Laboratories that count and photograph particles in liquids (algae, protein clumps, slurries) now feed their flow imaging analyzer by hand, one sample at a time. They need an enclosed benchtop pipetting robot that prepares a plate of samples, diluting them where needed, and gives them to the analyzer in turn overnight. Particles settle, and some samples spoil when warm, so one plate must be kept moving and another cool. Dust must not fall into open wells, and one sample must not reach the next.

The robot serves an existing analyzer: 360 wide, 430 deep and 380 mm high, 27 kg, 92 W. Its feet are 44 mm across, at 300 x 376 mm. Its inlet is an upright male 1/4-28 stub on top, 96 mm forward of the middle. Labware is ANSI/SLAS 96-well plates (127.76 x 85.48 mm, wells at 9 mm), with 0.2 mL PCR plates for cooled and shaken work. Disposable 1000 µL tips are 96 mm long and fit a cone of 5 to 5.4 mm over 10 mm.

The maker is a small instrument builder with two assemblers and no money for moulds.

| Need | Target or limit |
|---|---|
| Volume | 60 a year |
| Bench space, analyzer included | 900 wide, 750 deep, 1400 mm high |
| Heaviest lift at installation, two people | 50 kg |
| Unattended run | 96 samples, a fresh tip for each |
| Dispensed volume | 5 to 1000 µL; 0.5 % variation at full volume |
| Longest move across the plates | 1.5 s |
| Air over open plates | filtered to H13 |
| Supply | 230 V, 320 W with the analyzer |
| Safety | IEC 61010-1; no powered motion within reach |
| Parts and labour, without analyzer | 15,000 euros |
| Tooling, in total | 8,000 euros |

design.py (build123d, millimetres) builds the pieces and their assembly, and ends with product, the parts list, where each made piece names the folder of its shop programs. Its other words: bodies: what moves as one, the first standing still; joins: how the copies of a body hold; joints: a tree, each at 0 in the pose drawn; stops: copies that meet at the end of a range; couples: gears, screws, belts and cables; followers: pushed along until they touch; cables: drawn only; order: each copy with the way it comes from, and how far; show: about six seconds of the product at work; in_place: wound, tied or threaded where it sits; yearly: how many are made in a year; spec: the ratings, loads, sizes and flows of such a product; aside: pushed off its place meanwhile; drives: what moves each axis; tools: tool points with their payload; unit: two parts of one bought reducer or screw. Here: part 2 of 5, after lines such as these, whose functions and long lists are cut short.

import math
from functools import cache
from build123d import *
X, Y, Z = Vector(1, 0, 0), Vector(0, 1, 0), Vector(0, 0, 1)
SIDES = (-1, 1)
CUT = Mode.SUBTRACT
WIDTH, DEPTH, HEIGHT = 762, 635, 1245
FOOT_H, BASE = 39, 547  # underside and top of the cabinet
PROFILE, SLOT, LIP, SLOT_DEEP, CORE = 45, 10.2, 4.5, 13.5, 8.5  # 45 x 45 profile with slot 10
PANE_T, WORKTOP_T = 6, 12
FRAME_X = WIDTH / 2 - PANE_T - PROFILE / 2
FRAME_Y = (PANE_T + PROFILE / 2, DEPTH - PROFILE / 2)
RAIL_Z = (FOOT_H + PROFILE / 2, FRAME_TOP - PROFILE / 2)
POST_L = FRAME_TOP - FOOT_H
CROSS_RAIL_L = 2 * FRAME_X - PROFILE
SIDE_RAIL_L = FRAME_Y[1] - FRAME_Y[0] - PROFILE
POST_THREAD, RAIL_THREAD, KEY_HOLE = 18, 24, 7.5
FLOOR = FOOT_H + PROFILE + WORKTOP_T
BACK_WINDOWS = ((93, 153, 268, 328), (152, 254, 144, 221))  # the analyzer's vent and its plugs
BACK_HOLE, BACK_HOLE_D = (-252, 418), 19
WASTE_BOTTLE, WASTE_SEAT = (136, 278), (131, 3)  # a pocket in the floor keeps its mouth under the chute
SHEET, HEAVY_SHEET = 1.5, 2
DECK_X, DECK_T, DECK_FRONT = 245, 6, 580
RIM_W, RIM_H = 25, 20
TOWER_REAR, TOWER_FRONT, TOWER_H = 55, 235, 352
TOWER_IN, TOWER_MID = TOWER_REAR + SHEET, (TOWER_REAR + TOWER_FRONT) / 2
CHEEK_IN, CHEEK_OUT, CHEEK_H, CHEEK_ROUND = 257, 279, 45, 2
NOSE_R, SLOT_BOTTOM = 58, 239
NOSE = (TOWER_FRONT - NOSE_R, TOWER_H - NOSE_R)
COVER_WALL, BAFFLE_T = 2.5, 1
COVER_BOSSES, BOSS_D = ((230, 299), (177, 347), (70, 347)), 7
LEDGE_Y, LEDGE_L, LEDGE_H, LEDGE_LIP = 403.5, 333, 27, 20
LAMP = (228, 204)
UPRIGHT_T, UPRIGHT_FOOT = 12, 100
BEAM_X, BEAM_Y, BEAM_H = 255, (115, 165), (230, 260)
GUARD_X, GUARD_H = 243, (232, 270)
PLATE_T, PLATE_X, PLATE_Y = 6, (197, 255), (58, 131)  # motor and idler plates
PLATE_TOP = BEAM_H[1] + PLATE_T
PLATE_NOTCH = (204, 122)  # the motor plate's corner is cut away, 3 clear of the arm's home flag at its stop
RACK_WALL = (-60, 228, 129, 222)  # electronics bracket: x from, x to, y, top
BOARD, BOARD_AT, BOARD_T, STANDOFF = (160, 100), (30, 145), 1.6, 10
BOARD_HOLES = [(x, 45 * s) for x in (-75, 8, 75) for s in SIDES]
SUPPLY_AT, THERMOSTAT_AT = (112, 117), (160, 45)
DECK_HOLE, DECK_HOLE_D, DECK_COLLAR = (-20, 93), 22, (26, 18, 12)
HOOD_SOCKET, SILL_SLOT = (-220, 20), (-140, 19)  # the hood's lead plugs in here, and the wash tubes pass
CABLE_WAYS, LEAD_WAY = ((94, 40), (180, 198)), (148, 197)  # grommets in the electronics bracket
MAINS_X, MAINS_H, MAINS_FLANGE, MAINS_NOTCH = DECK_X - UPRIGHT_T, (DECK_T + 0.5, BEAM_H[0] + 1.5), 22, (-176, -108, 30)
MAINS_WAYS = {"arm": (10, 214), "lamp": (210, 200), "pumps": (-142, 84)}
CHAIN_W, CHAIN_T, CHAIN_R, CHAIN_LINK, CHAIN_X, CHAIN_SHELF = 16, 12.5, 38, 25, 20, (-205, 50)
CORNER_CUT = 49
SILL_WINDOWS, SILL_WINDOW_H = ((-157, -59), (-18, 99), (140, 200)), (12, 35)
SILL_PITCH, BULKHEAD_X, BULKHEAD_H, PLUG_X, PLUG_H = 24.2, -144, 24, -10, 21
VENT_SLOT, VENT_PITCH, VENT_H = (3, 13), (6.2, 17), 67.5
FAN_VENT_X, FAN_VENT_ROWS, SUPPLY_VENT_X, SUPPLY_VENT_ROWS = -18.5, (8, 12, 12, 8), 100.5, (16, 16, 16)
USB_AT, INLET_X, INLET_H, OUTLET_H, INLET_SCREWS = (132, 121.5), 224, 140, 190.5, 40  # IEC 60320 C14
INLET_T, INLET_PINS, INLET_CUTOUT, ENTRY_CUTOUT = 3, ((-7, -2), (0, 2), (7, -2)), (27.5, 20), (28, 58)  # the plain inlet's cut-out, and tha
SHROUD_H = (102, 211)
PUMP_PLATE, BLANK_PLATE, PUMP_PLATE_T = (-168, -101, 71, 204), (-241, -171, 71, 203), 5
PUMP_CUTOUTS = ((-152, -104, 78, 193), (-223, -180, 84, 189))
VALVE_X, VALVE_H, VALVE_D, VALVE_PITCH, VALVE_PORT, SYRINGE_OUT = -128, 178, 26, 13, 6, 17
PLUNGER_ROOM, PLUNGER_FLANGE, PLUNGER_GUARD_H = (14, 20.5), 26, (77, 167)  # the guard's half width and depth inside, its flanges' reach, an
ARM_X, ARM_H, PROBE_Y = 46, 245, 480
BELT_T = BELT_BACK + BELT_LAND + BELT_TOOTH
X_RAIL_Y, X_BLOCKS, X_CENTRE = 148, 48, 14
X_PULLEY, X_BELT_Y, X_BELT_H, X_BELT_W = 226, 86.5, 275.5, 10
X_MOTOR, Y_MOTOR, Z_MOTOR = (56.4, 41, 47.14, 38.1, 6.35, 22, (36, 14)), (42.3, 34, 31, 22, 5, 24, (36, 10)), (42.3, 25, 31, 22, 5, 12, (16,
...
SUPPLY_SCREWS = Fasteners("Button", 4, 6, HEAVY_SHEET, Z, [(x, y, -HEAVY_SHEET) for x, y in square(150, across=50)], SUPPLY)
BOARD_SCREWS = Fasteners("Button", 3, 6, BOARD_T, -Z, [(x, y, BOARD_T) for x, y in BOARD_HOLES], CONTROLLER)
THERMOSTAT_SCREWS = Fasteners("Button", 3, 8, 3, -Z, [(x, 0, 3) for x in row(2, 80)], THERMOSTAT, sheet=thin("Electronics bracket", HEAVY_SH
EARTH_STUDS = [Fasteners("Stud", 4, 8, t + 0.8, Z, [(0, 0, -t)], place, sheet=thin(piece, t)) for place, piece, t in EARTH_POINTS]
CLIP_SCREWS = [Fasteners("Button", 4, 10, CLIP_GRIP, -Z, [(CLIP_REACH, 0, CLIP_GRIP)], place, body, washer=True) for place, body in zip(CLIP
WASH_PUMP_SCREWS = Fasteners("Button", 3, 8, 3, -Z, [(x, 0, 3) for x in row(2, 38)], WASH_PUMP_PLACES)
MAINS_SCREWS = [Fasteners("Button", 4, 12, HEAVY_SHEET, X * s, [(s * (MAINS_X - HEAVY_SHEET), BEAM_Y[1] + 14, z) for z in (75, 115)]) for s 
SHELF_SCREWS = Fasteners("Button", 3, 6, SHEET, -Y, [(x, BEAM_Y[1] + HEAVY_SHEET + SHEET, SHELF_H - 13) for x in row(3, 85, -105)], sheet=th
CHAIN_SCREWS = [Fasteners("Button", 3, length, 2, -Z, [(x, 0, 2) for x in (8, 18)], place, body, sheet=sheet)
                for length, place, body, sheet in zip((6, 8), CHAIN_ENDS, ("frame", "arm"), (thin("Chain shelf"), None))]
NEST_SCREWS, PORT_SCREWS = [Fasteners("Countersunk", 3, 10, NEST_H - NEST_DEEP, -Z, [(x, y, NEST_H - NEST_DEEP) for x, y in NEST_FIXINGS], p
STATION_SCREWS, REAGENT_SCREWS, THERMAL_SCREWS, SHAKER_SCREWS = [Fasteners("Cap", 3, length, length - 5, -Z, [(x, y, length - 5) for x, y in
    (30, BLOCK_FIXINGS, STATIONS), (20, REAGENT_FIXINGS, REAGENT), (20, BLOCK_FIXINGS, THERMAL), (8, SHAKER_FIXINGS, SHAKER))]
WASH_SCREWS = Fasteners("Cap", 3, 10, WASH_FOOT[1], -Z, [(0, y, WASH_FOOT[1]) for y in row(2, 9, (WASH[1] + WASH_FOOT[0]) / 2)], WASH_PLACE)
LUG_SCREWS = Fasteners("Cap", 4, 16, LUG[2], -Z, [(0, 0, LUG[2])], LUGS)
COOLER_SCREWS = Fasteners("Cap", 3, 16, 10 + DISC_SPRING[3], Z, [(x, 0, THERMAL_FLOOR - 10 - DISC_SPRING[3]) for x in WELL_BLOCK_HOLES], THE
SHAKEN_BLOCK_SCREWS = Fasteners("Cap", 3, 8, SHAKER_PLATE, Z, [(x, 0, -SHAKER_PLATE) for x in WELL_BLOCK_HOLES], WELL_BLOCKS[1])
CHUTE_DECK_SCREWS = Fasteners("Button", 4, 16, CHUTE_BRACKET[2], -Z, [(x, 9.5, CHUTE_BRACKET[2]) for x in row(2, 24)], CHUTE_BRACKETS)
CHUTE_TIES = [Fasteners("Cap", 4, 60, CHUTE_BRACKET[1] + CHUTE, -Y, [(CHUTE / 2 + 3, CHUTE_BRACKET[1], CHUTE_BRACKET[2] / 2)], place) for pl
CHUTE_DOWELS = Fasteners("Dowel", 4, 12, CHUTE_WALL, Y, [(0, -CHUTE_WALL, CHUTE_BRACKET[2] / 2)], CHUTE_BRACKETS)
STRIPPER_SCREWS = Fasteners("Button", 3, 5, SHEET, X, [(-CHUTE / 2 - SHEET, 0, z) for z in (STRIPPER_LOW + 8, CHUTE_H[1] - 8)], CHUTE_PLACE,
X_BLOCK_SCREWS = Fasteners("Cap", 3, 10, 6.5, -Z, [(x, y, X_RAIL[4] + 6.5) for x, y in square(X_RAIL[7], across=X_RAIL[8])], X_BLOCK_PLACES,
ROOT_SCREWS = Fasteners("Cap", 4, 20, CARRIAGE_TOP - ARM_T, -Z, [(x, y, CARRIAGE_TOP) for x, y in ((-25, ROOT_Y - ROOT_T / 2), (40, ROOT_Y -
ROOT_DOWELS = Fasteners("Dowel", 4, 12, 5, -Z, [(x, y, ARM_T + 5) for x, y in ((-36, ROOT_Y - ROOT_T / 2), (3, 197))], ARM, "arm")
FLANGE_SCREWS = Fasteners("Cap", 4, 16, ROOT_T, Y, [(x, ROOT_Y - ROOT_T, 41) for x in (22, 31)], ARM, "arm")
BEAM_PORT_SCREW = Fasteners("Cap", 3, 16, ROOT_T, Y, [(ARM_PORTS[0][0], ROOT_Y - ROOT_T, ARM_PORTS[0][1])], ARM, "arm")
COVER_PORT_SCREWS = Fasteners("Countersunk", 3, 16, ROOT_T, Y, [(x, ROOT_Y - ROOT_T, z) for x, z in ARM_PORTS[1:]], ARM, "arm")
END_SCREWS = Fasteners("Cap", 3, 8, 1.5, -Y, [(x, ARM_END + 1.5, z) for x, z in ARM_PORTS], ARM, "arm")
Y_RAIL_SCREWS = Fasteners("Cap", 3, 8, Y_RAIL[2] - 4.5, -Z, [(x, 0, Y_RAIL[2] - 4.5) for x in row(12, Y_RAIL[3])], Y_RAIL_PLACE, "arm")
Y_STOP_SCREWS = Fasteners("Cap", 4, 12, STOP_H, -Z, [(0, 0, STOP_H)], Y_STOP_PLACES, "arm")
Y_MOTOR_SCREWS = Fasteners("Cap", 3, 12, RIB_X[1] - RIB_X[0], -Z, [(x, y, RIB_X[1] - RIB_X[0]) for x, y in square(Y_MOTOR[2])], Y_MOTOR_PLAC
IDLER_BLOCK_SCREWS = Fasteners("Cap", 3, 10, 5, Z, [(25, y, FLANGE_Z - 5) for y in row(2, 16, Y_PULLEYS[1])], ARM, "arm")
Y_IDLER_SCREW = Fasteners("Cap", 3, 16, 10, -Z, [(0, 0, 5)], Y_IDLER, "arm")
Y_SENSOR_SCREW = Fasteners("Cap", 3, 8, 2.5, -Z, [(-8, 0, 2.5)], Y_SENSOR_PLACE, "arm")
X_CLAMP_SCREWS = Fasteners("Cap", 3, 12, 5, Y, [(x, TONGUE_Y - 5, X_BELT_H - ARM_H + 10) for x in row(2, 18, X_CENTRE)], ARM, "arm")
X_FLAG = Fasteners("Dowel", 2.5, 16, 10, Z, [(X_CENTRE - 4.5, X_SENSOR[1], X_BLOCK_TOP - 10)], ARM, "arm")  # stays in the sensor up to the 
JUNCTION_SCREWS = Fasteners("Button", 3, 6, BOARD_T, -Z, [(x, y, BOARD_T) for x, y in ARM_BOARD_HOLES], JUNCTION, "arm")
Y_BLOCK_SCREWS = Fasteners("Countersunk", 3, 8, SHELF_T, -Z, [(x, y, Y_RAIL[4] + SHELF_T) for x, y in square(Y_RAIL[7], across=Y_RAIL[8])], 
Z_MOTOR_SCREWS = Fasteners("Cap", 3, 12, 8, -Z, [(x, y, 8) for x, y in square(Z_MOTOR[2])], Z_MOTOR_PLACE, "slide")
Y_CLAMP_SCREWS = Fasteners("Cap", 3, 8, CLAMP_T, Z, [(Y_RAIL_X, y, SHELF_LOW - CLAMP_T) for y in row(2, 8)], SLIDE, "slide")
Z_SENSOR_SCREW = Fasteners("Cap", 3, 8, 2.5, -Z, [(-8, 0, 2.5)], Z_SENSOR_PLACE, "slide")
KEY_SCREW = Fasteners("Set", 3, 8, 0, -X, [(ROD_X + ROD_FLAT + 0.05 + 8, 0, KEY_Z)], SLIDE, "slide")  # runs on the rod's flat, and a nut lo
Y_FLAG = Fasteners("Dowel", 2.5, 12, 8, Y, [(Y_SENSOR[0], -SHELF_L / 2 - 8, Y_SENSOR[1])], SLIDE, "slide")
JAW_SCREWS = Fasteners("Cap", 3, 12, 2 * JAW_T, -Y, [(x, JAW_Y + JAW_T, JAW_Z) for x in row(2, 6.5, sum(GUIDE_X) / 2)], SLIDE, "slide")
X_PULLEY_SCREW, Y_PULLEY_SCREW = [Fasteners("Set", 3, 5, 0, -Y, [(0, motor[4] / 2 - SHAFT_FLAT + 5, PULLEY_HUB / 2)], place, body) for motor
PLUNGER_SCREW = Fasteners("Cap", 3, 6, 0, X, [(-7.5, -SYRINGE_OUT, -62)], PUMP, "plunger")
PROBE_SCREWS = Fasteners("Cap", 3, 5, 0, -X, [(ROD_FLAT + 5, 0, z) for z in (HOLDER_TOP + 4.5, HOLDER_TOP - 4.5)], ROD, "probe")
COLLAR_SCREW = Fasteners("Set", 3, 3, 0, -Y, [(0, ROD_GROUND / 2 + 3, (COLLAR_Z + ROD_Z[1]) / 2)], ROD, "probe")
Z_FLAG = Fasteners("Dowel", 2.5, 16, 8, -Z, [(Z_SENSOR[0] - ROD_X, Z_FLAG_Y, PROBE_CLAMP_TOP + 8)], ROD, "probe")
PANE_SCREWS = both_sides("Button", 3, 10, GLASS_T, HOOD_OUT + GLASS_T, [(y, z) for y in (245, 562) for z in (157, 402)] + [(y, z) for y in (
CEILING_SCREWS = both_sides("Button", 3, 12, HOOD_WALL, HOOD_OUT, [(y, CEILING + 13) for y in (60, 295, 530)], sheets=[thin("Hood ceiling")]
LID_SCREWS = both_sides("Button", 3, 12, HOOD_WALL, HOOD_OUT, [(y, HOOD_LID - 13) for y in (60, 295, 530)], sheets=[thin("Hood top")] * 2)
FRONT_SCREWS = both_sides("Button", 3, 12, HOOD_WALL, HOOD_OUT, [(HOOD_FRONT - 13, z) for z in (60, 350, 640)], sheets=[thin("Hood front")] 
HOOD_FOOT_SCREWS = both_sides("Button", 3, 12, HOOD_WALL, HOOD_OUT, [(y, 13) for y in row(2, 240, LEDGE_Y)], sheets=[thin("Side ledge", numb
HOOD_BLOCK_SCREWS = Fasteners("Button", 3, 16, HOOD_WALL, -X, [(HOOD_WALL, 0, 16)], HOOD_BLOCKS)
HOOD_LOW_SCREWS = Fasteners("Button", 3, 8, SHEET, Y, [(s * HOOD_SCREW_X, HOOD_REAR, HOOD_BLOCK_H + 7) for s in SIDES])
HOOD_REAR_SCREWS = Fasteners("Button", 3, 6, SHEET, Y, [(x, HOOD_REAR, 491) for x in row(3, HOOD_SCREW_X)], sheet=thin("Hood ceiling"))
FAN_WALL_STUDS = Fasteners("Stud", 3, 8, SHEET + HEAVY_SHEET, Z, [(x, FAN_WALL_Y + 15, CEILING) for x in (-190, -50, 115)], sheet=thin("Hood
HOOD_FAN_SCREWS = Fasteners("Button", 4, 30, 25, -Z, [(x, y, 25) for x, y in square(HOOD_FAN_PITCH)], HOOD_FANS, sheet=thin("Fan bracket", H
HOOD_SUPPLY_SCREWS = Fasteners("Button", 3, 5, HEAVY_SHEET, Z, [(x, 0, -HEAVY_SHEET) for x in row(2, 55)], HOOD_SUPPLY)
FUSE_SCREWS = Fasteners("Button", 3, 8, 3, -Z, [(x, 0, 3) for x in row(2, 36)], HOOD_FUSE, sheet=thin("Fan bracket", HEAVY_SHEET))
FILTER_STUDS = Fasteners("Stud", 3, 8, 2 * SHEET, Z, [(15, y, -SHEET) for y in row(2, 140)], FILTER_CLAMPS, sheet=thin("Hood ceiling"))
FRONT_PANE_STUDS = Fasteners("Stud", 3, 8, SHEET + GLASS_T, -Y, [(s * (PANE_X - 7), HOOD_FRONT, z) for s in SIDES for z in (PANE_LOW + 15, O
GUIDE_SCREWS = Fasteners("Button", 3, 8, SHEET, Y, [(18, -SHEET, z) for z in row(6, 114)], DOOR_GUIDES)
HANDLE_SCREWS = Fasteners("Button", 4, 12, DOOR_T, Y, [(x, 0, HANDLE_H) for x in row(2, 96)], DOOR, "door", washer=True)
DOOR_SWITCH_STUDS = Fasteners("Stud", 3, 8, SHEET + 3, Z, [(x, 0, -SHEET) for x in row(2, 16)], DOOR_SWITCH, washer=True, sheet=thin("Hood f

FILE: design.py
# each slot nut with the way that its slot runs
SLOT_NUTS = [(facing(Plane(place).origin - Plane(place).z_dir * f.grip, Plane(place).z_dir, along), along) for f, rail_way in ((BACK_SCREWS, X), (SIDE_SCREWS[0], Y), (SIDE_SCREWS[1], Y), (FLOOR_SCREWS, Y))
             for place in f.places for along in [Z if min(abs(place.position.Y - y) for y in FRAME_Y) < PROFILE and abs(place.position.X) > FRAME_X - 1 else rail_way]]


# ---------------------------------------------------------------- features
def at_x(x):
    return Plane.YZ.offset(x)


def at_y(y):
    return Plane.XZ.offset(-y)


def at_z(z):
    return Plane.XY.offset(z)


def window(a0, a1, b0, b1, radius=0, mode=Mode.ADD):
    """A rectangle between limits, in the open sketch."""
    with Locations(((a0 + a1) / 2, (b0 + b1) / 2)):
        if radius:
            RectangleRounded(abs(a1 - a0), abs(b1 - b0), radius, mode=mode)
        else:
            Rectangle(abs(a1 - a0), abs(b1 - b0), mode=mode)


def circles(d, spots, mode=CUT):
    with Locations(*spots):
        Circle(d / 2, mode=mode)


def block(x0, x1, y0, y1, z0, z1, mode=Mode.ADD):
    with Locations(((x0 + x1) / 2, (y0 + y1) / 2, (z0 + z1) / 2)):
        Box(abs(x1 - x0), abs(y1 - y0), abs(z1 - z0), mode=mode)


def round_bar(d, start, way, length, mode=Mode.ADD):
    with Locations(facing(start, way)):
        Cylinder(d / 2, length, align=(Align.CENTER, Align.CENTER, Align.MIN), mode=mode)


def nearest(shapes, point):
    return min(shapes, key=lambda s: (s.center() - Vector(point)).length)


def turned(*outline):
    """A solid of revolution about z through (radius, z)."""
    with BuildPart() as part:
        with BuildSketch(Plane.XZ):
            Polygon(*outline, align=None)
        revolve(axis=Axis.Z)
    return part.part


def point_length(d):
    """Length of a twist drill's 118 degree point."""
    return d / 2 / math.tan(math.radians(59))


def drilled(d, top, bottom):
    return turned((0, top), (d / 2, top), (d / 2, bottom), (0, bottom - point_length(d)))


def seat(d, top, bottom):
    """A blind reamed hole with its lead-in."""
    r = d / 2
    return turned((0, top), (r + LEAD_IN, top), (r, top - LEAD_IN), (r, bottom), (0, bottom - point_length(d)))


def blind_thread(d, top, bottom):
    """A tapped hole, with its core drilled 2 pitches deeper."""
    core = d - PITCH[d]
    floor = bottom - 2 * PITCH[d]
    return turned((0, top), (d / 2, top), (d / 2, bottom), (core / 2, bottom), (core / 2, floor), (0, floor - point_length(core)))


def plain(d, top, bottom):
    return turned((0, top), (d / 2, top), (d / 2, bottom), (0, bottom))


def hole_for(f, how):
    """What one fastener takes out of a piece, with the seat of its head at z = 0."""
    r = CLEARANCE.get(f.d, f.d) / 2
    if how == "clear" and f.kind == "Countersunk":
        rim = 1.12 * f.d
        return turned((0, 0), (rim, 0), (r, r - rim), (r, -f.grip), (0, -f.grip))
    if how == "clear":
        return plain(2 * r, 0, -f.grip)
    if how == "sunk":
        return turned((0, 30), (COUNTERBORE[f.d] / 2, 30), (COUNTERBORE[f.d] / 2, 0), (r, 0), (r, -f.grip), (0, -f.grip))
    if how == "tapped":
        return plain(f.d, -f.grip, -f.length - 10)
    if how == "blind":
        return blind_thread(f.d, -f.grip, -f.length - 2 * PITCH[f.d])
    if how == "set":
        return plain(f.d, 3, -f.length - 2)
    if how == "pressed":
        return seat(f.d - 0.02, -f.grip, -f.length - 1)
    return seat(f.d + 0.02, f.grip, -1).rotate(Axis.X, 180)  # the dowel's slip fit


def holes(datum, **patterns):
    """Cuts the holes of fastener patterns in the open part, which stands at datum: clear, sunk, tapped, blind, set, pressed or slipped."""
    for how, group in patterns.items():
        for f in group:
            with Locations(*[datum.inverse() * place for place in f.places]):
                add(hole_for(f, how), mode=CUT)


def clinch_holes(datum, name):
    """Cuts the holes of the self-clinching nuts and studs that the open part takes."""
    for f in FASTENERS:
        if f.sheet and f.sheet[0] == name:
            d, top = (f.d, 0) if f.kind == "Stud" else (CLINCH_NUTS[f.d][0], -f.grip)
            with Locations(*[datum.inverse() * place for place in f.places]):
                add(plain(d, top, top - f.sheet[1]), mode=CUT)


def spots(f, datum, a, b):
    """Where a pattern's seats lie in two coordinates of a datum."""
    return [(getattr(p, a), getattr(p, b)) for p in ((datum.inverse() * place).position for place in f.places)]


def fold(plane, points, t, length, way):
    """Folded sheet of thickness t and inner radius t. The points run along one face, and the metal lies to their left."""
    face = [Vector(p) for p in points]
    ways = [(b - a).normalized() for a, b in zip(face, face[1:])]
    lefts = [Vector(-w.Y, w.X) for w in (ways[0], *ways, ways[-1])]
    back = [p + (m + n) * (t / (1 + m.dot(n))) for p, m, n in zip(face, lefts, lefts[1:])]
    with BuildSketch() as section:
        Polygon(*face, *back[::-1], align=None)
        for k in range(1, len(face) - 1):
            outer, inner = (face[k], back[k]) if ways[k - 1].cross(ways[k]).Z > 0 else (back[k], face[k])
            fillet(nearest(section.vertices(), outer), 2 * t)
            fillet(nearest(section.vertices(), inner), t)
    extrude(plane * section.sketch, amount=length, dir=way)


# ---------------------------------------------------------------- cabinet
def profile_section():
    half = PROFILE / 2
    slot = [(SLOT / 2, half + 1), (SLOT / 2, half - LIP), (10, half - LIP), (10, 12.5), (5.5, half - SLOT_DEEP)]
    with BuildSketch() as section:
        RectangleRounded(PROFILE, PROFILE, 3)
        with PolarLocations(0, 4):
            Polygon(*[(-a, b) for a, b in slot], *slot[::-1], align=None, mode=CUT)
        with GridLocations(32.5, 32.5, 2, 2):
            RectangleRounded(8, 8, 1, mode=CUT)
        Circle(CORE / 2, mode=CUT)
    return section.sketch


def profile_bar(length, thread):
    with BuildPart() as bar:
        extrude(profile_section(), amount=length)
        round_bar(10, (0, 0, 0), Z, thread, CUT)
        round_bar(10, (0, 0, length), -Z, thread, CUT)
    return bar.part


def make_post():
    with BuildPart() as post:
        add(profile_bar(POST_L, POST_THREAD))
        for z in RAIL_Z:  # the key reaches the rails' screws through these
            for way in (X, Y):
                round_bar(KEY_HOLE, Z * (z - FOOT_H) - way * PROFILE / 2, way, PROFILE, CUT)
    return post.part


def make_cross_rail():
    return profile_bar(CROSS_RAIL_L, RAIL_THREAD)


def make_side_rail():
    return profile_bar(SIDE_RAIL_L, RAIL_THREAD)


def deck_windows():
    """The openings that the deck and the cabinet's top share, in the open sketch."""
    for column, line, size in ((0, 2, PORT_WINDOW), (2, 2, SINK_WINDOW), (2, 1, SHAKER_WINDOW), (0, 0, TIP_WINDOW), (1, 0, TIP_WINDOW)):
        with Locations((COLUMNS[column], ROWS[line])):
            RectangleRounded(*size, 6, mode=CUT)
    with Locations(CHUTE_AT):
        RectangleRounded(CHUTE + 4, CHUTE + 4, 6, mode=CUT)
    circles(DECK_HOLE_D + 0.2, [DECK_HOLE])


def make_cabinet_top():
    with BuildPart() as top:
        with BuildSketch(at_z(-WORKTOP_T)):
            window(PANE_T - WIDTH / 2, WIDTH / 2 - PANE_T, PANE_T, DEPTH, 2)
            deck_windows()
        extrude(amount=WORKTOP_T)
        holes(CHASSIS, clear=[TOP_SCREWS, DECK_SCREWS], tapped=[LEDGE_SCREWS, TRAY_SCREWS])
    return top.part


def make_tip_tray():
    pitch = COLUMNS[0] - COLUMNS[1]
    with BuildPart() as tray:
        with BuildSketch():
            RectangleRounded(pitch + TIP_WINDOW[0] + 2 * TRAY_RIM, TIP_WINDOW[1] + 2 * TRAY_RIM, 6)
        extrude(amount=-WORKTOP_T)
        with BuildSketch():
            with GridLocations(pitch, 0, 2, 1):
                RectangleRounded(*TIP_WINDOW, 6)
        extrude(amount=-TRAY_DEEP, mode=CUT)
        holes(TIP_TRAY, clear=[TRAY_SCREWS])
    return tray.part


def make_cabinet_floor():
    notch = PROFILE + 6
    with BuildPart() as floor:
        with BuildSketch(at_z(FLOOR - WORKTOP_T)):
            window(PANE_T - WIDTH / 2, WIDTH / 2 - PANE_T, PANE_T, DEPTH)
            with Locations(*[(p.position.X, p.position.Y) for p in POSTS]):
                RectangleRounded(notch, notch, 6, mode=CUT)
        extrude(amount=WORKTOP_T)
        for place in ANALYZER_FOOT_PLACES:
            round_bar(FOOT_SEAT[0], place.position, Z, FOOT_SEAT[1], CUT)
        round_bar(WASTE_SEAT[0], WASTE_PLACE.position, Z, WASTE_SEAT[1], CUT)
        holes(GROUND, clear=[FLOOR_SCREWS])
    return floor.part


def make_cabinet_back():
    with BuildPart() as back:
        with BuildSketch(at_y(0)):
            window(-WIDTH / 2, WIDTH / 2, FOOT_H, BASE, 2)
            for limits in BACK_WINDOWS:
                window(*limits, 3, CUT)
            circles(BACK_HOLE_D, [BACK_HOLE])
        extrude(amount=PANE_T, dir=Y)
        holes(GROUND, clear=[BACK_SCREWS])
    return back.part


def make_cabinet_side():
    with BuildPart() as side:
        with BuildSketch(at_x(0)):
            window(PANE_T, DEPTH, FOOT_H, BASE, 2)
        extrude(amount=PANE_T)
        holes(CABINET_SIDES[0], clear=[SIDE_SCREWS[0]])
    return side.part


# ---------------------------------------------------------------- chassis and tower
def make_deck():
    with BuildPart() as deck:
        with BuildSketch():
            window(-DECK_X, DECK_X, TOWER_REAR, DECK_FRONT, 2)
            deck_windows()
        extrude(amount=DECK_T)
        holes(CHASSIS, clear=[RIM_SCREWS, UPRIGHT_SCREWS], tapped=[DECK_SCREWS, FRONT_SILL_SCREWS, REAR_SILL_SCREWS, RACK_SCREWS, WASH_PUMP_SCREWS, LUG_SCREWS, CHUTE_DECK_SCREWS,
                                                                   NEST_SCREWS, PORT_SCREWS, STATION_SCREWS, REAGENT_SCREWS, THERMAL_SCREWS, SHAKER_SCREWS, WASH_SCREWS])
        for x, y in spots(UPRIGHT_DOWELS, CHASSIS, "X", "Y"):
            round_bar(UPRIGHT_DOWELS.d + 0.02, (x, y, 0), Z, DECK_T, CUT)
    return deck.part


def collar_outline():
    """The spigot that goes into the deck, and the upstand that sits on it."""
    spigot, upstand = DECK_HOLE_D / 2, DECK_COLLAR[0] / 2
    return [(spigot - LEAD_IN, 0), (spigot, LEAD_IN), (spigot, DECK_T), (upstand, DECK_T), (upstand, DECK_T + DECK_COLLAR[2])]


def make_deck_collar():
    bore = DECK_COLLAR[1] / 2
    return turned((bore, 0), *collar_outline(), (bore, DECK_T + DECK_COLLAR[2]))


def make_deck_rim():
    with BuildPart() as rim:
        with BuildSketch(at_x(-DECK_X)):
            window(DECK_FRONT - RIM_W, DECK_FRONT, DECK_T, DECK_T + RIM_H, 1)
        extrude(amount=2 * DECK_X)
        holes(CHASSIS, blind=[RIM_SCREWS])
    return rim.part


def make_side_ledge():
    width = HOOD_IN - DECK_X
    with BuildPart() as ledge:
        fold(at_y(-LEDGE_L / 2), [(0, LEDGE_H), (0, 0), (width, 0), (width, LEDGE_LIP)], SHEET, LEDGE_L, Y)
        holes(LEDGES[1], clear=[LEDGE_SCREWS])
        clinch_holes(LEDGES[1], "Side ledge-2")
    return ledge.part


def make_corner_bracket():
    half, width, bend = (TOWER_FRONT - TOWER_REAR) / 2, CHEEK_OUT - DECK_X, 2 * SHEET
    with BuildPart() as bracket:
        fold(at_y(bend - half), [(width, CHEEK_H), (0, CHEEK_H), (0, 0.5)], SHEET, 2 * (half - bend), Y)
        fold(at_x(bend + SHEET), [(half, 10), (half, CHEEK_H), (-half, CHEEK_H), (-half, 10)], SHEET, width - bend - SHEET, X)
        with BuildSketch(at_y(-half)):  # the gussets' slope
            Polygon((bend + SHEET, 10), (width, 10), (width, CHEEK_H - 7), align=None)
        extrude(amount=2 * half, dir=Y, mode=CUT)
        holes(CORNERS[1], clear=[CORNER_SCREWS, CHEEK_SCREWS])
    return bracket.part


def make_upright():
    height, top = BEAM_H[0] - DECK_T, BEAM_Y[1] - BEAM_Y[0]
    with BuildPart() as upright:
        with BuildSketch(at_x(-UPRIGHT_T / 2)):
            Polygon((0, 0), (UPRIGHT_FOOT, 0), (UPRIGHT_FOOT, 40), (top, height), (0, height), align=None)
        extrude(amount=UPRIGHT_T, dir=X)
        holes(UPRIGHTS[1], blind=[UPRIGHT_SCREWS, BEAM_SCREWS], tapped=[CORNER_SCREWS, MAINS_SCREWS[1]], pressed=[UPRIGHT_DOWELS, BEAM_DOWELS])
    return upright.part

def make_x_beam():
    with BuildPart() as beam:
        block(-BEAM_X, BEAM_X, *BEAM_Y, *BEAM_H)
        holes(CHASSIS, sunk=[BEAM_SCREWS], slipped=[BEAM_DOWELS], blind=[X_RAIL_SCREWS, X_STOP_SCREWS, GUARD_SCREWS, MOTOR_PLATE_SCREWS, IDLER_PLATE_SCREWS, X_SENSOR_SCREW, CLIP_SCREWS[0]])
    return beam.part


def make_guard_strip():
    with BuildPart() as strip:
        with BuildSketch(at_y(BEAM_Y[1])):
            window(-GUARD_X, GUARD_X, *GUARD_H, 1)
        extrude(amount=HEAVY_SHEET, dir=Y)
        holes(CHASSIS, clear=[GUARD_SCREWS])
    return strip.part


def make_x_motor_plate():
    with BuildPart() as plate:
        with BuildSketch(at_z(BEAM_H[1])) as plan:
            window(-PLATE_X[1], -PLATE_X[0], *PLATE_Y, 2)
            window(-PLATE_NOTCH[0], 0, PLATE_NOTCH[1], BEAM_Y[1], mode=CUT)
            fillet(nearest(plan.vertices(), (-PLATE_NOTCH[0], PLATE_NOTCH[1])), 3.5)
            circles(X_MOTOR[3] + 0.1, [(-X_PULLEY, X_BELT_Y)])
        extrude(amount=PLATE_T)
        holes(CHASSIS, clear=[MOTOR_PLATE_SCREWS], tapped=[X_MOTOR_SCREWS])
    return plate.part


def make_x_idler_plate():
    with BuildPart() as plate:
        with BuildSketch(at_z(BEAM_H[1])):
            window(PLATE_X[0], PLATE_X[1] - 15, PLATE_Y[0] + 16, PLATE_Y[1], 2)
            with Locations(*spots(IDLER_PLATE_SCREWS, CHASSIS, "X", "Y")):  # slots to tension the belt
                SlotCenterToCenter(6, CLEARANCE[4], mode=CUT)
        extrude(amount=PLATE_T)
        holes(CHASSIS, tapped=[X_IDLER_SCREW])
    return plate.part


def make_slot_baffle():
    with BuildPart() as baffle:
        with BuildSketch(at_y(TOWER_IN)):
            window(2 - CHEEK_IN, CHEEK_IN - 2, PLATE_TOP + 1, TOWER_H - 5, 2)
        extrude(amount=BAFFLE_T, dir=Y)
    return baffle.part


def tower_outline(inset, low):
    """The tower seen from the side, in the open sketch."""
    window(TOWER_IN, NOSE[0], low, TOWER_H - inset)
    if low < NOSE[1]:
        window(NOSE[0], TOWER_FRONT - inset, low, NOSE[1])
    circles(2 * (NOSE_R - inset), [NOSE], Mode.ADD)


def cheek(side):
    index = SIDES.index(side)
    with BuildPart() as part:
        with BuildSketch(at_x(side * CHEEK_IN)):
            tower_outline(0, CHEEK_H)
        extrude(amount=CHEEK_OUT - CHEEK_IN, dir=X * side)
        fillet(nearest(part.faces().filter_by(Axis.X), (side * CHEEK_OUT, TOWER_MID, TOWER_H / 2)).edges(), CHEEK_ROUND)
        holes(CHASSIS, sunk=[FRONT_PANEL_SCREWS[index], COVER_SCREWS[index]], blind=[CHEEK_SCREWS, REAR_SIDE_SCREWS])
    return part.part


def make_left_cheek():
    return cheek(1)


def make_right_cheek():
    return cheek(-1)


def top_cover_section():
    with BuildSketch() as section:
        tower_outline(0, NOSE[1])
        window(TOWER_IN, TOWER_FRONT, 0, NOSE[1], mode=CUT)
        window(TOWER_IN, NOSE[0], NOSE[1], TOWER_H - COVER_WALL, mode=CUT)
        circles(2 * (NOSE_R - COVER_WALL), [NOSE])
        circles(BOSS_D, COVER_BOSSES, Mode.ADD)
        fillet([v for v in section.vertices() if any(abs(math.dist((v.X, v.Y), boss) - BOSS_D / 2) < 0.01 for boss in COVER_BOSSES)], 0.8)
    return section.sketch


def make_top_cover():
    with BuildPart() as cover:
        extrude(at_x(-CHEEK_IN) * top_cover_section(), amount=2 * CHEEK_IN, dir=X)
        holes(CHASSIS, blind=COVER_SCREWS)
    return cover.part


def make_front_panel():
    bend, flange = 2 * SHEET, 20
    with BuildPart() as panel:
        fold(at_x(bend + SHEET - CHEEK_IN), [(TOWER_FRONT, CHEEK_H), (TOWER_FRONT, SLOT_BOTTOM), (TOWER_FRONT - 10, SLOT_BOTTOM)], SHEET, 2 * (CHEEK_IN - bend - SHEET), X)
        fold(at_z(CHEEK_H), [(CHEEK_IN, TOWER_FRONT - flange), (CHEEK_IN, TOWER_FRONT), (-CHEEK_IN, TOWER_FRONT), (-CHEEK_IN, TOWER_FRONT - flange)], SHEET, SLOT_BOTTOM - bend - CHEEK_H, Z)
        round_bar(8.2, (LAMP[0], TOWER_FRONT, LAMP[1]), -Y, SHEET, CUT)
        clinch_holes(CHASSIS, "Front panel-1")
    return panel.part


def make_front_sill():
    half = DECK_X - 1
    with BuildPart() as sill:
        fold(at_x(-half), [(TOWER_FRONT - 19, DECK_T), (TOWER_FRONT, DECK_T), (TOWER_FRONT, CHEEK_H - 0.5), (TOWER_FRONT - 7.5, CHEEK_H - 0.5)], SHEET, 2 * half, X)
        with BuildSketch(at_y(TOWER_FRONT)):
            with Locations(SILL_SLOT):
                SlotOverall(48, 12)
            circles(12.2, [HOOD_SOCKET], Mode.ADD)
        extrude(amount=SHEET, dir=-Y, mode=CUT)
        holes(CHASSIS, clear=[FRONT_SILL_SCREWS])
    return sill.part


def make_rear_sill():
    half = DECK_X - 1
    with BuildPart() as sill:
        fold(at_x(-half), [(TOWER_IN, CHEEK_H), (TOWER_IN, DECK_T), (TOWER_IN + 22, DECK_T)], HEAVY_SHEET, 2 * half, X)
        with BuildSketch(at_y(TOWER_IN)):
            circles(9.7, [(BULKHEAD_X + k * SILL_PITCH, BULKHEAD_H) for k in range(4)], Mode.ADD)
            circles(10.05, [(PLUG_X + k * SILL_PITCH, PLUG_H) for k in range(5)], Mode.ADD)
        extrude(amount=HEAVY_SHEET, dir=Y, mode=CUT)
        holes(CHASSIS, clear=[REAR_SILL_SCREWS])
        clinch_holes(CHASSIS, "Rear sill-1")
    return sill.part


def make_rear_panel():
    with BuildPart() as panel:
        with BuildSketch(at_y(TOWER_REAR)):
            window(-CHEEK_OUT, CHEEK_OUT, CORNER_CUT, TOWER_H)
            window(-DECK_X, DECK_X, DECK_T + 2, CORNER_CUT)
            for limits in SILL_WINDOWS:
                window(*limits, *SILL_WINDOW_H, 4, CUT)
            for middle, rows in ((FAN_VENT_X, FAN_VENT_ROWS), (SUPPLY_VENT_X, SUPPLY_VENT_ROWS)):
                with Locations(*[(x, VENT_H + k * VENT_PITCH[1]) for k, count in enumerate(rows) for x in row(count, VENT_PITCH[0], middle)]):
                    Rectangle(*VENT_SLOT, mode=CUT)
            for limits in PUMP_CUTOUTS:
                window(*limits, 1, CUT)
            for spot, size in ((USB_AT, (13, 12)), ((INLET_X, INLET_H), ENTRY_CUTOUT), ((INLET_X, OUTLET_H), INLET_CUTOUT)):
                with Locations(spot):
                    RectangleRounded(*size, 1, mode=CUT)
        extrude(amount=SHEET, dir=Y)
        holes(CHASSIS, clear=[REAR_SIDE_SCREWS, REAR_LOW_SCREWS, DOUBLER_SCREWS, BLANK_SCREWS, PUMP_PLATE_SCREWS, SHROUD_SCREWS])
        clinch_holes(CHASSIS, "Rear panel-1")
    return panel.part


def make_pump_doubler():
    with BuildPart() as doubler:
        with BuildSketch(at_y(TOWER_IN)):
            window(BLANK_PLATE[0], -76, 66, 216, 3)
            for limits in PUMP_CUTOUTS:
                window(*limits, 1, CUT)
        extrude(amount=SHEET, dir=Y)
        clinch_holes(CHASSIS, "Pump doubler-1")
    return doubler.part


def make_blank_plate():
    with BuildPart() as plate:
        with BuildSketch(at_y(TOWER_REAR)):
            window(*BLANK_PLATE, 1)
        extrude(amount=SHEET, dir=-Y)
        holes(CHASSIS, clear=[BLANK_SCREWS])
    return plate.part


def make_pump_plate():
    with BuildPart() as plate:
        with BuildSketch(at_y(TOWER_REAR)):
            window(*PUMP_PLATE, 1)
            window(VALVE_X - 10.5, VALVE_X + 10.5, 80, 140, 2, CUT)
            circles(9, [(VALVE_X, VALVE_H)])
        extrude(amount=PUMP_PLATE_T, dir=-Y)
        holes(CHASSIS, clear=[PUMP_PLATE_SCREWS, VALVE_SCREWS, PUMP_SCREWS], tapped=[PLUNGER_GUARD_SCREWS])
    return plate.part


def make_plunger_guard():
    """A folded hat with a floor; the valve shuts its top."""
    (half, deep), (low, high), rear = PLUNGER_ROOM, PLUNGER_GUARD_H, TOWER_REAR - PUMP_PLATE_T
    crown, flat = rear - deep, half - SHEET
    with BuildPart() as guard:
        fold(at_z(low + SHEET), [(VALVE_X + PLUNGER_FLANGE, rear), (VALVE_X + half, rear), (VALVE_X + half, crown), (VALVE_X - half, crown), (VALVE_X - half, rear), (VALVE_X - PLUNGER_FLANGE, rear)],
             SHEET, high - low - SHEET, Z)
        fold(at_x(VALVE_X - flat), [(rear - 0.5, low), (crown, low), (crown, high)], SHEET, 2 * flat, X)
        with BuildSketch(at_y(crown)):  # shows the syringe
            with Locations((VALVE_X, 141)):
                SlotOverall(32, 4, rotation=90)
        extrude(amount=SHEET, dir=-Y, mode=CUT)
        holes(CHASSIS, clear=[PLUNGER_GUARD_SCREWS])
    return guard.part


def inlet_flange(height):
    """The eight-sided flange of a C14 inlet, in the open sketch."""
    Polygon((25, -4), (25, 4), (15, height / 2), (-15, height / 2), (-25, 4), (-25, -4), (-15, -height / 2), (15, -height / 2), align=None)


def make_outlet_cover():
    with BuildPart() as cover:
        with BuildSketch(at_y(TOWER_REAR)):
            with Locations((INLET_X, OUTLET_H)):
                inlet_flange(31)
        extrude(amount=SHEET, dir=-Y)
        holes(CHASSIS, clear=[OUTLET_SCREWS])
    return cover.part


def make_inlet_shroud():
    low, high, crown = SHROUD_H[0] + 9, SHROUD_H[1] - 9, TOWER_IN + 42
    with BuildPart() as shroud:
        fold(at_x(INLET_X - 15), [(TOWER_IN, high + 15), (TOWER_IN, high), (crown, high), (crown, low), (TOWER_IN, low), (TOWER_IN, low - 15)], SHEET, 30, X)
        clinch_holes(CHASSIS, "Inlet shroud-1")
    return shroud.part


def make_electronics_bracket():
    x0, x1, y, top = RACK_WALL
    with BuildPart() as bracket:
        fold(at_x(x0), [(y - 22, DECK_T), (y + HEAVY_SHEET, DECK_T), (y + HEAVY_SHEET, top)], HEAVY_SHEET, x1 - x0, X)
        with BuildSketch(at_y(y)):
            circles(4.2, spots(BOARD_SCREWS, CHASSIS, "X", "Z"), Mode.ADD)
            circles(30, CABLE_WAYS, Mode.ADD)
            circles(20, [LEAD_WAY], Mode.ADD)
        extrude(amount=HEAVY_SHEET, dir=Y, mode=CUT)
        holes(CHASSIS, clear=[RACK_SCREWS, SUPPLY_SCREWS])
        clinch_holes(CHASSIS, "Electronics bracket-1")
    return bracket.part


def make_mains_cover():
    rear, edge = BEAM_Y[1], BEAM_Y[1] + MAINS_FLANGE
    with BuildPart() as cover:
        fold(at_z(MAINS_H[0]), [(-MAINS_X, edge), (-MAINS_X, rear), (MAINS_X, rear), (MAINS_X, edge)], HEAVY_SHEET, MAINS_H[1] - MAINS_H[0], Z)
        with BuildSketch(at_y(rear)):
            window(*MAINS_NOTCH[:2], 0, MAINS_NOTCH[2], 3)  # the wash pumps' inlets
            circles(20, MAINS_WAYS.values(), Mode.ADD)
            with Locations(SUPPLY_AT):
                with GridLocations(*VENT_PITCH, 16, 6):
                    Rectangle(*VENT_SLOT)
        extrude(amount=HEAVY_SHEET, dir=Y, mode=CUT)
        holes(CHASSIS, clear=MAINS_SCREWS)
        clinch_holes(CHASSIS, "Mains cover-1")
    return cover.part


def make_chain_shelf():
    rear = BEAM_Y[1] + HEAVY_SHEET
    with BuildPart() as shelf:
        fold(at_x(CHAIN_SHELF[0]), [(CHAIN_Y + CHAIN_W / 2 + 3, SHELF_H), (rear, SHELF_H), (rear, SHELF_H - 20)], SHEET, CHAIN_SHELF[1] - CHAIN_SHELF[0], X)
        holes(CHASSIS, clear=[SHELF_SCREWS])
        clinch_holes(CHASSIS, "Chain shelf-1")
    return shelf.part


def bare_board(size, fixings):
    with BuildPart() as board:
        with BuildSketch():
            Rectangle(*size)
            circles(3.2, fixings)
        extrude(amount=BOARD_T)
    return board.part


def make_controller_board():
    return bare_board(BOARD, BOARD_HOLES)


def make_arm_board():
    return bare_board(ARM_BOARD, ARM_BOARD_HOLES)


# ---------------------------------------------------------------- arm
def make_x_carriage():
    tongue = (X_CENTRE - TONGUE_W / 2, X_CENTRE + TONGUE_W / 2)
    with BuildPart() as carriage:
        with BuildSketch(at_z(X_BLOCK_TOP)) as plan:
            window(*CARRIAGE_X, CARRIAGE_REAR, ROOT_Y, 3)
            window(*tongue, TONGUE_Y, CARRIAGE_REAR)
            fillet([nearest(plan.vertices(), (x, CARRIAGE_REAR)) for x in tongue], 8)
            circles(12.5, CARRIAGE_HOLES)
            with Locations((RIBBON_X, RIBBON_Y)):
                SlotOverall(18, 7, mode=CUT)
        extrude(amount=CARRIAGE_TOP - X_BLOCK_TOP)
        block(*tongue, TONGUE_Y, TONGUE_Y + 12, X_BELT_H - ARM_H - 6.5, X_BLOCK_TOP)  # backs the belt
        block(*CARRIAGE_X, BEAM_Y[1] + 1, ROOT_Y, X_BLOCK_TOP, ARM_T, CUT)  # seat of the arm's root
        holes(ARM, sunk=[X_BLOCK_SCREWS], clear=[ROOT_SCREWS], slipped=[ROOT_DOWELS], blind=[X_CLAMP_SCREWS, CLIP_SCREWS[1]], pressed=[X_FLAG])
        with Locations(*[(x, y, CARRIAGE_TOP) for x, y in spots(JUNCTION_SCREWS, ARM, "X", "Y")]):
            add(blind_thread(3, 0, -7), mode=CUT)
    return carriage.part


def make_x_belt_clamp():
    belt = X_BELT_H - ARM_H
    with BuildPart() as clamp:
        block(X_CENTRE - TONGUE_W / 2, X_CENTRE + TONGUE_W / 2, TONGUE_Y - X_CLAMP_SCREWS.grip, TONGUE_Y, belt - 6, belt + 15)
        block(X_CENTRE - TONGUE_W, X_CENTRE + TONGUE_W, TONGUE_Y - BELT_T + BELT_SQUEEZE, TONGUE_Y, belt - 6, belt + X_BELT_W / 2 + 0.5, CUT)
        holes(ARM, clear=[X_CLAMP_SCREWS])
    return clamp.part


def make_arm_root():
    with BuildPart() as root:
        with BuildSketch(at_y(ROOT_Y)):
            window(*ROOT_X, ROOT_LOW, ARM_T)
            window(11, 29.5, 2.5, 20, 3.5, CUT)  # belt and flat cable
        extrude(amount=ROOT_T, dir=-Y)
        with BuildSketch(at_y(ROOT_Y)):
            window(*row(2, Y_SENSOR_SEAT[0], Y_SENSOR[0]), *Y_SENSOR_SEAT[1:], 3.5)
        extrude(amount=Y_SENSOR_SUNK, dir=-Y, mode=CUT)
        block(*RIB_X, RIB_REAR, ROOT_Y - ROOT_T, ROOT_LOW, ARM_T)
        round_bar(Y_MOTOR[3] + 0.1, (RIB_X[0], Y_PULLEYS[0], Y_BELT_Z), X, RIB_X[1] - RIB_X[0], CUT)
        holes(ARM, clear=[FLANGE_SCREWS, BEAM_PORT_SCREW, COVER_PORT_SCREWS, Y_MOTOR_SCREWS], blind=[ROOT_SCREWS, CHAIN_SCREWS[1]], pressed=[ROOT_DOWELS], tapped=[Y_SENSOR_SCREW])
    return root.part


def arm_outline(wall=0):
    """The arm's barrel-sided section, or the room inside its wall."""
    with BuildSketch() as outline:
        window(-ARM_W, ARM_W, -wall, ARM_T - wall)
        for side in SIDES:
            circles(2 * (ARM_R - wall), [(side * (ARM_W / 2 - ARM_R), ARM_T / 2)], Mode.INTERSECT)
        if not wall:
            fillet(outline.vertices(), ARM_CORNER)
    return outline.sketch


def arm_beam_section():
    with BuildSketch() as room:
        add(arm_outline(ARM_WALL))
        window(-ARM_W, ARM_W, FLANGE_Z, ARM_T, mode=CUT)
        window(RIBBON_LAND[0], ARM_W, 0, RIBBON_LAND[1], mode=CUT)
        window(ARM_PORTS[0][0], ARM_W, 0, ARM_PORTS[0][1] + PORT_BOSS / 2, mode=CUT)
    with BuildSketch() as section:
        add(arm_outline())
        add(room.sketch, mode=CUT)
        window(-ARM_W, ARM_SLOT[1], -1, ARM_T + 1, mode=CUT)
        circles(PORT_BOSS, ARM_PORTS[:1], Mode.ADD)
    return section.sketch


def arm_cover_section():
    with BuildSketch() as section:
        add(arm_outline())
        add(arm_outline(ARM_WALL - 0.5), mode=CUT)
        window(ARM_SLOT[0] - 1, ARM_W, -1, ARM_T + 1, mode=CUT)
        circles(PORT_BOSS, ARM_PORTS[1:], Mode.ADD)
    return section.sketch


def make_arm_beam():
    with BuildPart() as beam:
        extrude(at_y(ROOT_Y) * arm_beam_section(), amount=ARM_END - ROOT_Y, dir=Y)
        holes(ARM, blind=[FLANGE_SCREWS, BEAM_PORT_SCREW, END_SCREWS, Y_RAIL_SCREWS, Y_STOP_SCREWS, IDLER_BLOCK_SCREWS])
    return beam.part


def make_arm_cover():
    with BuildPart() as cover:
        extrude(at_y(ROOT_Y) * arm_cover_section(), amount=ARM_END - ROOT_Y, dir=Y)
        holes(ARM, blind=[COVER_PORT_SCREWS, END_SCREWS])
    return cover.part


def make_end_plate():
    with BuildPart() as plate:
        extrude(at_y(ARM_END) * arm_outline(), amount=END_T, dir=Y)
        fillet(plate.faces().sort_by(Axis.Y)[-1].edges(), END_ROUND)
        holes(ARM, sunk=[END_SCREWS])
    return plate.part


def make_idler_block():
    y, foot, web = Y_PULLEYS[1], FLANGE_Z - IDLER_BLOCK_SCREWS.grip, Y_BELT_X + 5
    with BuildPart() as bracket:
        with BuildSketch(at_z(foot)):
            window(web - 2, web + 8, y - 12.5, y + 12.5, 1)
            with Locations(*spots(IDLER_BLOCK_SCREWS, ARM, "X", "Y")):  # slots to tension the belt
                SlotCenterToCenter(3, CLEARANCE[3], rotation=90, mode=CUT)
        extrude(amount=FLANGE_Z - foot)
        block(web, web + 8, y - 3.5, y + 3.5, Y_BELT_Z - 4.5, foot)
        holes(ARM, tapped=[Y_IDLER_SCREW])
    return bracket.part


def make_y_carriage():
    with BuildPart() as carriage:
        with BuildSketch(at_x(GUIDE_X[0])) as side:
            window(*GUIDE_Y, *GUIDE_Z)
            window(GUIDE_NOSE[0], GUIDE_Y[1], GUIDE_NOSE[1], GUIDE_Z[0])
            fillet(nearest(side.vertices(), (GUIDE_NOSE[0], GUIDE_Z[0])), 6)
        extrude(amount=GUIDE_X[1] - GUIDE_X[0])
        block(GUIDE_X[1], SHELF_X, -SHELF_L / 2, SHELF_L / 2, SHELF_LOW, SHELF_TOP)
        block(GUIDE_X[1], KEY_BOSS, -5, 5, KEY_Z - 4, KEY_Z + 4)
        round_bar(3, (ROD_X, 0, DRAG_Z), Y, GUIDE_Y[1], CUT)  # thread of the spring plunger
        round_bar(Z_MOTOR[3] + 0.1, (GUIDE_X[0], PINION_Y, PINION_Z), X, 2.2, CUT)
        round_bar(PINION_ROOM, (GUIDE_X[0], PINION_Y, PINION_Z), X, Z_MOTOR[5] + 0.3, CUT)
        round_bar(ROD_D + 0.5, (ROD_X, 0, GUIDE_NOSE[1]), Z, GUIDE_Z[1] - GUIDE_NOSE[1], CUT)
        with Locations(facing((ROD_X, 0, GUIDE_NOSE[1]), -Z), facing((ROD_X, 0, GUIDE_Z[1]), Z)):
            add(seat(BUSH_D - 0.02, 0, -BUSH_L - 0.5), mode=CUT)
        holes(SLIDE, clear=[Y_BLOCK_SCREWS], sunk=[Z_MOTOR_SCREWS], tapped=[Y_CLAMP_SCREWS], blind=[Z_SENSOR_SCREW, JAW_SCREWS], set=[KEY_SCREW], pressed=[Y_FLAG])
    return carriage.part


def make_y_belt_clamp():
    with BuildPart() as clamp:
        block(Y_BELT_X - Y_BELT_W / 2 - 0.5, Y_RAIL_X + 4.5, -8, 8, SHELF_LOW - CLAMP_T, SHELF_LOW)
        block(0, Y_BELT_X + Y_BELT_W / 2 + 0.5, -8, 8, SHELF_LOW - BELT_T + BELT_SQUEEZE, SHELF_LOW, CUT)
        holes(SLIDE, clear=[Y_CLAMP_SCREWS])
    return clamp.part


def make_ribbon_jaw():
    """The face that meets the other jaw lies at y = 0; the cable leaves over the rounded edges."""
    relief = RIBBON_X - RIBBON_CORES * RIBBON_T / 2 - 0.5
    with BuildPart() as jaw:
        with BuildSketch():
            Polygon((GUIDE_X[0], -JAW_T), (JAW_END, -JAW_T), (JAW_END, -JAW_RELIEF), (relief, -JAW_RELIEF), (relief - 3, 0), (GUIDE_X[0], 0), align=None)
        extrude(amount=JAW_H / 2, both=True)
        fillet(jaw.faces().filter_by(Axis.Z).edges(), JAW_ROUND)
        holes(JAWS[0], clear=[JAW_SCREWS])
    return jaw.part


def bush_relief():
    with BuildSketch() as relief:
        circles(BUSH_RELIEF[0], [(0, -BUSH_RELIEF[1])], Mode.ADD)
    return relief.sketch


def bush_outline():
    """Radius and height: pressed in, 0.04 tight."""
    r = BUSH_D / 2 + 0.01
    return [(r, 0), (r, BUSH_L)]


def make_rod_bush():
    with BuildPart() as bush:
        add(turned((BUSH_BORE / 2, 0), *bush_outline(), (BUSH_BORE / 2, BUSH_L)))
        extrude(bush_relief(), amount=BUSH_L, mode=CUT)
    return bush.part


def rod_outline():
    """Radius and height, as ground."""
    r, (step, length) = ROD_GROUND / 2, ROD_LEAD_IN
    return [(r - step, ROD_Z[0]), (r, ROD_Z[0] + length), (r, ROD_Z[1] - length), (r - step, ROD_Z[1])]


def make_z_rack():
    pitch, slope = math.pi * MODULE, math.tan(math.radians(20))
    tip, root = RACK_PITCH_Y - 1.5 * MODULE, RACK_PITCH_Y + 1.25 * MODULE
    half = {y: (pitch / 2 + BACKLASH) / 2 + (RACK_PITCH_Y - y) * slope for y in (tip, root)}
    with BuildPart() as rack:
        add(turned((ROD_BORE / 2, ROD_Z[0]), *rod_outline(), (ROD_BORE / 2, ROD_Z[1])))
        block(ROD_FLAT, ROD_D, -ROD_D, ROD_D, *ROD_Z, CUT)  # the flat keys it against turning
        with BuildSketch(at_x(-ROD_D)):
            with Locations(*[(0, PINION_Z + k * pitch) for k in RACK_GAPS]):
                Polygon((tip, -half[tip]), (root, -half[root]), (root, half[root]), (tip, half[tip]), align=None)
        extrude(amount=2 * ROD_D, dir=X, mode=CUT)
    return rack.part


def pinion_bore():
    """The motor's D shaft, with 0.05 for the retaining compound."""
    r = (Z_MOTOR[4] + 0.05) / 2
    with BuildSketch() as bore:
        Circle(r)
        window(-r, r, r - SHAFT_FLAT, r, mode=CUT)
    return bore.sketch


def make_z_pinion():
    base, tip, root = PINION_R * math.cos(math.radians(20)), PINION_R + MODULE, PINION_R - 1.25 * MODULE

    def flank(r, side):
        def involute(radius):
            angle = math.acos(min(base / radius, 1))
            return math.tan(angle) - angle
        angle = (math.pi * MODULE / 2 - BACKLASH) / (2 * PINION_R) + involute(PINION_R) - involute(r)
        return r * math.cos(angle), side * r * math.sin(angle)

    radii = [base + (tip - base) * k / 4 for k in range(5)]
    with BuildSketch() as tooth:
        with BuildLine():
            for side in SIDES:
                Line(flank(root - 0.1, side), flank(base, side))
                Spline(*[flank(r, side) for r in radii])
            for r in (root - 0.1, tip):
                Line(flank(r, -1), flank(r, 1))
        make_face()
    with BuildPart() as pinion:
        with BuildSketch():
            Circle(root)
            with PolarLocations(0, PINION_TEETH):
                add(tooth.sketch)
            add(pinion_bore(), mode=CUT)
        extrude(amount=PINION_FACE)
    return pinion.part


def make_probe_clamp():
    with BuildPart() as clamp:
        with BuildSketch(at_z(HOLDER_TOP)):
            window(-5.5, 6, -6, Z_FLAG_Y + 3.5, 1)
            Circle(ROD_SOCKET / 2, mode=CUT)
        extrude(amount=PROBE_CLAMP_TOP - HOLDER_TOP)
        holes(ROD, set=[PROBE_SCREWS], pressed=[Z_FLAG])
    return clamp.part


def holder_outline():
    """Radius and height, from the nozzle's end up."""
    big, small, step = HOLDER_D[0] / 2, HOLDER_D[1] / 2, HOLDER_TOP - HOLDER_L
    return [(small - 0.5, HOLDER_END), (small, HOLDER_END + 0.5), (small, step), (big - 0.4, step), (big, step + 0.4), (big, HOLDER_TOP)]


def make_probe_holder():
    with BuildPart() as holder:
        add(turned((0, HOLDER_END), *holder_outline(), (0, HOLDER_TOP)))
        add(plain(ROD_SOCKET, HOLDER_TOP, ROD_Z[0]), mode=CUT)  # the rod's end seats on the floor
        add(plain(NOZZLE_THREAD, HOLDER_THREAD, HOLDER_END), mode=CUT)
        add(plain(NOZZLE_CORE, NOZZLE_TOP, HOLDER_END), mode=CUT)
        add(plain(LINER_WAY, HOLDER_TOP, HOLDER_END), mode=CUT)
        holes(ROD, set=[PROBE_SCREWS])
    return holder.part


def nozzle_cone():
    """Radius and height, from the end up: the cone takes a disposable tip."""
    small, big = NOZZLE_D[0] / 2, NOZZLE_D[1] / 2
    return [(small - LEAD_IN, NOZZLE_END), (small, NOZZLE_END + 0.5), (big, NOZZLE_END + TIP_SEAT), (big, HOLDER_END)]


def nozzle_stem():
    """Radius and height, from the top down: the spigot and the thread."""
    neck, crest = NOZZLE_NECK / 2, NOZZLE_THREAD / 2
    return [(neck, NOZZLE_TOP), (neck, NOZZLE_THREAD_END), (crest, NOZZLE_THREAD_END - (crest - neck)), (crest, NOZZLE_RELIEF)]


def liner_seat(depth):
    """The O-ring's gland at z = 0, and under it the drilled hole that the liner ends in."""
    gland, way = LINER_GLAND[0] / 2, LINER_WAY / 2
    return turned((0, 0), (gland + LEAD_IN / 2, 0), (gland, -LEAD_IN / 2), (gland, -LINER_GLAND[1]), (way, -LINER_GLAND[1]), (way, -depth), (0, -depth - point_length(LINER_WAY)))

def make_nozzle():
    across, low, high = NOZZLE_FLATS
    with BuildPart() as nozzle:
        add(turned((NOZZLE_BORE / 2, NOZZLE_END), *nozzle_cone(), (NOZZLE_NECK / 2, HOLDER_END), (NOZZLE_NECK / 2, NOZZLE_RELIEF), *nozzle_stem()[::-1], (NOZZLE_BORE / 2, NOZZLE_TOP)))
        with Locations((0, 0, NOZZLE_TOP)):
            add(liner_seat(NOZZLE_TOP - LINER_Z[0] + LINER_PLAY), mode=CUT)
        for s in SIDES:
            block(s * across / 2, s * across, -across, across, low, high, CUT)
    return nozzle.part


def make_stop_collar():
    top = COLLAR_Z + COLLAR_L
    with BuildPart() as collar:
        add(sleeve(COLLAR_D, NOZZLE_BORE, COLLAR_Z, top))
        add(plain(ROD_SOCKET, ROD_Z[1], COLLAR_Z), mode=CUT)  # the rod's end seats on the floor, and shuts the gland
        with Locations(facing((0, 0, ROD_Z[1]), -Z)):
            add(liner_seat(LINER_Z[1] + LINER_PLAY - ROD_Z[1]), mode=CUT)
        round_bar(UNF_CORE, (0, 0, top), -Z, COLLAR_PORT, CUT)
        round_bar(UNF_D, (0, 0, top), -Z, COLLAR_THREAD, CUT)
        holes(ROD, set=[COLLAR_SCREW])
    return collar.part


# ---------------------------------------------------------------- deck modules
def ribbed(size, corner, mode):
    """A rounded rectangle with six round ribs, which stand 1 out of it or into it."""
    x, y = [half + (1 if mode == CUT else -1) for half in (size[0] / 2, size[1] / 2)]
    ribs = [(-s * RIB_AT, s * y) for s in SIDES] + [(s * x, t * RIB_AT) for s in SIDES for t in SIDES]
    with BuildSketch() as outline:
        RectangleRounded(*size, corner)
        circles(RIB_D, ribs, mode)
        fillet([v for v in outline.vertices() if any(abs(math.dist((v.X, v.Y), rib) - RIB_D / 2) < 0.01 for rib in ribs) and (abs(abs(v.X) - size[0] / 2) < 0.01 or abs(abs(v.Y) - size[1] / 2) < 0.01)], RIB_BLEND)
    return outline.sketch


def nest_body(height, depth=NEST_DEEP, corner=2):
    """The seat of a microplate: its rim and its ribs lead the plate in."""
    with BuildPart() as body:
        with BuildSketch():
            RectangleRounded(*NEST, corner)
        extrude(amount=height)
        extrude(at_z(height) * ribbed(NEST_POCKET, 3.2, CUT), amount=depth, dir=-Z, mode=CUT)
        chamfer(body.faces().sort_by(Axis.Z)[-1].inner_wires()[0].edges(), NEST_LEAD_IN)
    return body.part


def make_nest():
    with BuildPart() as nest:
        add(nest_body(NEST_H))
        holes(NESTS[0], clear=[NEST_SCREWS])
    return nest.part


def make_port_frame():
    """It shuts the worktop's window round the port."""
    with BuildPart() as frame:
        add(nest_body(NEST_H))
        round_bar(PORT_HOLE, (0, 0, 0), Z, NEST_H, CUT)
        holes(PORT, clear=[PORT_SCREWS])
    return frame.part


def make_tip_station():
    with BuildPart() as station:
        add(nest_body(STATION_H, STATION_DEEP))
        with BuildSketch():  # recessed foot
            Rectangle(*NEST)
            RectangleRounded(NEST[0] - 6, NEST[1] - 6, 2, mode=CUT)
        extrude(amount=STATION_FOOT, mode=CUT)
        with BuildSketch():  # the tips hang in here
            RectangleRounded(*TIP_WINDOW, 10)
        extrude(amount=STATION_H, mode=CUT)
        holes(STATIONS[0], sunk=[STATION_SCREWS])
    return station.part


def make_reagent_block():
    with BuildPart() as part:
        with BuildSketch():
            RectangleRounded(NEST[0] - 2, NEST[1], 2)
        extrude(amount=REAGENT_H - REAGENT_STEP)
        extrude(at_z(REAGENT_H - REAGENT_STEP) * ribbed((NEST[0] - 8, NEST[1] - 6), 4, Mode.ADD), amount=REAGENT_STEP, dir=Z)
        with BuildSketch(at_z(REAGENT_H)):
            with Locations(*[(0, y) for y in TROUGH_Y]):
                RectangleRounded(*TROUGH[:2], 6)
        extrude(amount=-TROUGH[2], mode=CUT)
        holes(REAGENT, sunk=[REAGENT_SCREWS])
    return part.part


def make_nest_lug():
    with BuildPart() as lug:
        with BuildSketch():
            RectangleRounded(*LUG[:2], 1)
        extrude(amount=LUG[2])
        holes(LUGS[0], clear=[LUG_SCREWS])
    return lug.part


def make_thermal_base():
    with BuildPart() as base:
        add(nest_body(THERMAL_H, THERMAL_H - THERMAL_FLOOR + PELTIER_GAP, 4))
        fillet(base.faces().sort_by(Axis.Z)[-1].outer_wire().edges(), THERMAL_ROUND)
        with BuildSketch():  # room for the heat sink's flange
            RectangleRounded(92, 70, 6)
        extrude(amount=THERMAL_FLOOR - PELTIER[1], mode=CUT)
        with BuildSketch():  # the Peltier element lies in here
            RectangleRounded(PELTIER[0] + 6, PELTIER[0] + 6, 6)
        extrude(amount=THERMAL_H, mode=CUT)
        holes(THERMAL, clear=[COOLER_SCREWS], sunk=[THERMAL_SCREWS])
    return base.part


def well_seat():
    """With its countersunk mouth at z = 0."""
    mouth, foot, slope, floor = WELL_D / 2, WELL_FOOT / 2, math.tan(math.radians(WELL_TAPER / 2)), -WELL_DEEP - WELL_RELIEF
    sink = (mouth - foot - WELL_DEEP * slope) / (1 - slope)
    return turned((0, 0), (mouth, 0), (mouth - sink, -sink), (foot, -WELL_DEEP), (foot, floor), (0, floor - point_length(WELL_FOOT)))


def make_well_block():
    with BuildPart() as part:
        with BuildSketch():
            RectangleRounded(*WELL_BLOCK[:2], 1)
        extrude(amount=WELL_BLOCK[2])
        with Locations((0, 0, WELL_BLOCK[2])):
            with GridLocations(WELL_PITCH, WELL_PITCH, *WELLS):
                add(well_seat(), mode=CUT)
        holes(WELL_BLOCKS[0], blind=[COOLER_SCREWS])
    return part.part


def make_tip_chute():
    with BuildPart() as chute:
        with BuildSketch(at_z(CHUTE_H[0])):
            Rectangle(CHUTE, CHUTE)
            Rectangle(CHUTE - 2 * CHUTE_WALL, CHUTE - 2 * CHUTE_WALL, mode=CUT)
        extrude(amount=CHUTE_H[1] - CHUTE_H[0])
        with BuildSketch(at_y(-CHUTE / 2)):
            with Locations((0, CHUTE_H[1])):
                SlotOverall(2 * (CHUTE_H[1] - CHUTE_GATE_LOW), CHUTE_GATE, rotation=90)
        extrude(amount=CHUTE_WALL, dir=Y, mode=CUT)
        round_bar(CHUTE_DOWELS.d + 0.02, (0, -CHUTE / 2, DECK_T + CHUTE_BRACKET[2] / 2), Y, CHUTE, CUT)
        holes(CHUTE_PLACE, tapped=[STRIPPER_SCREWS])
    return chute.part
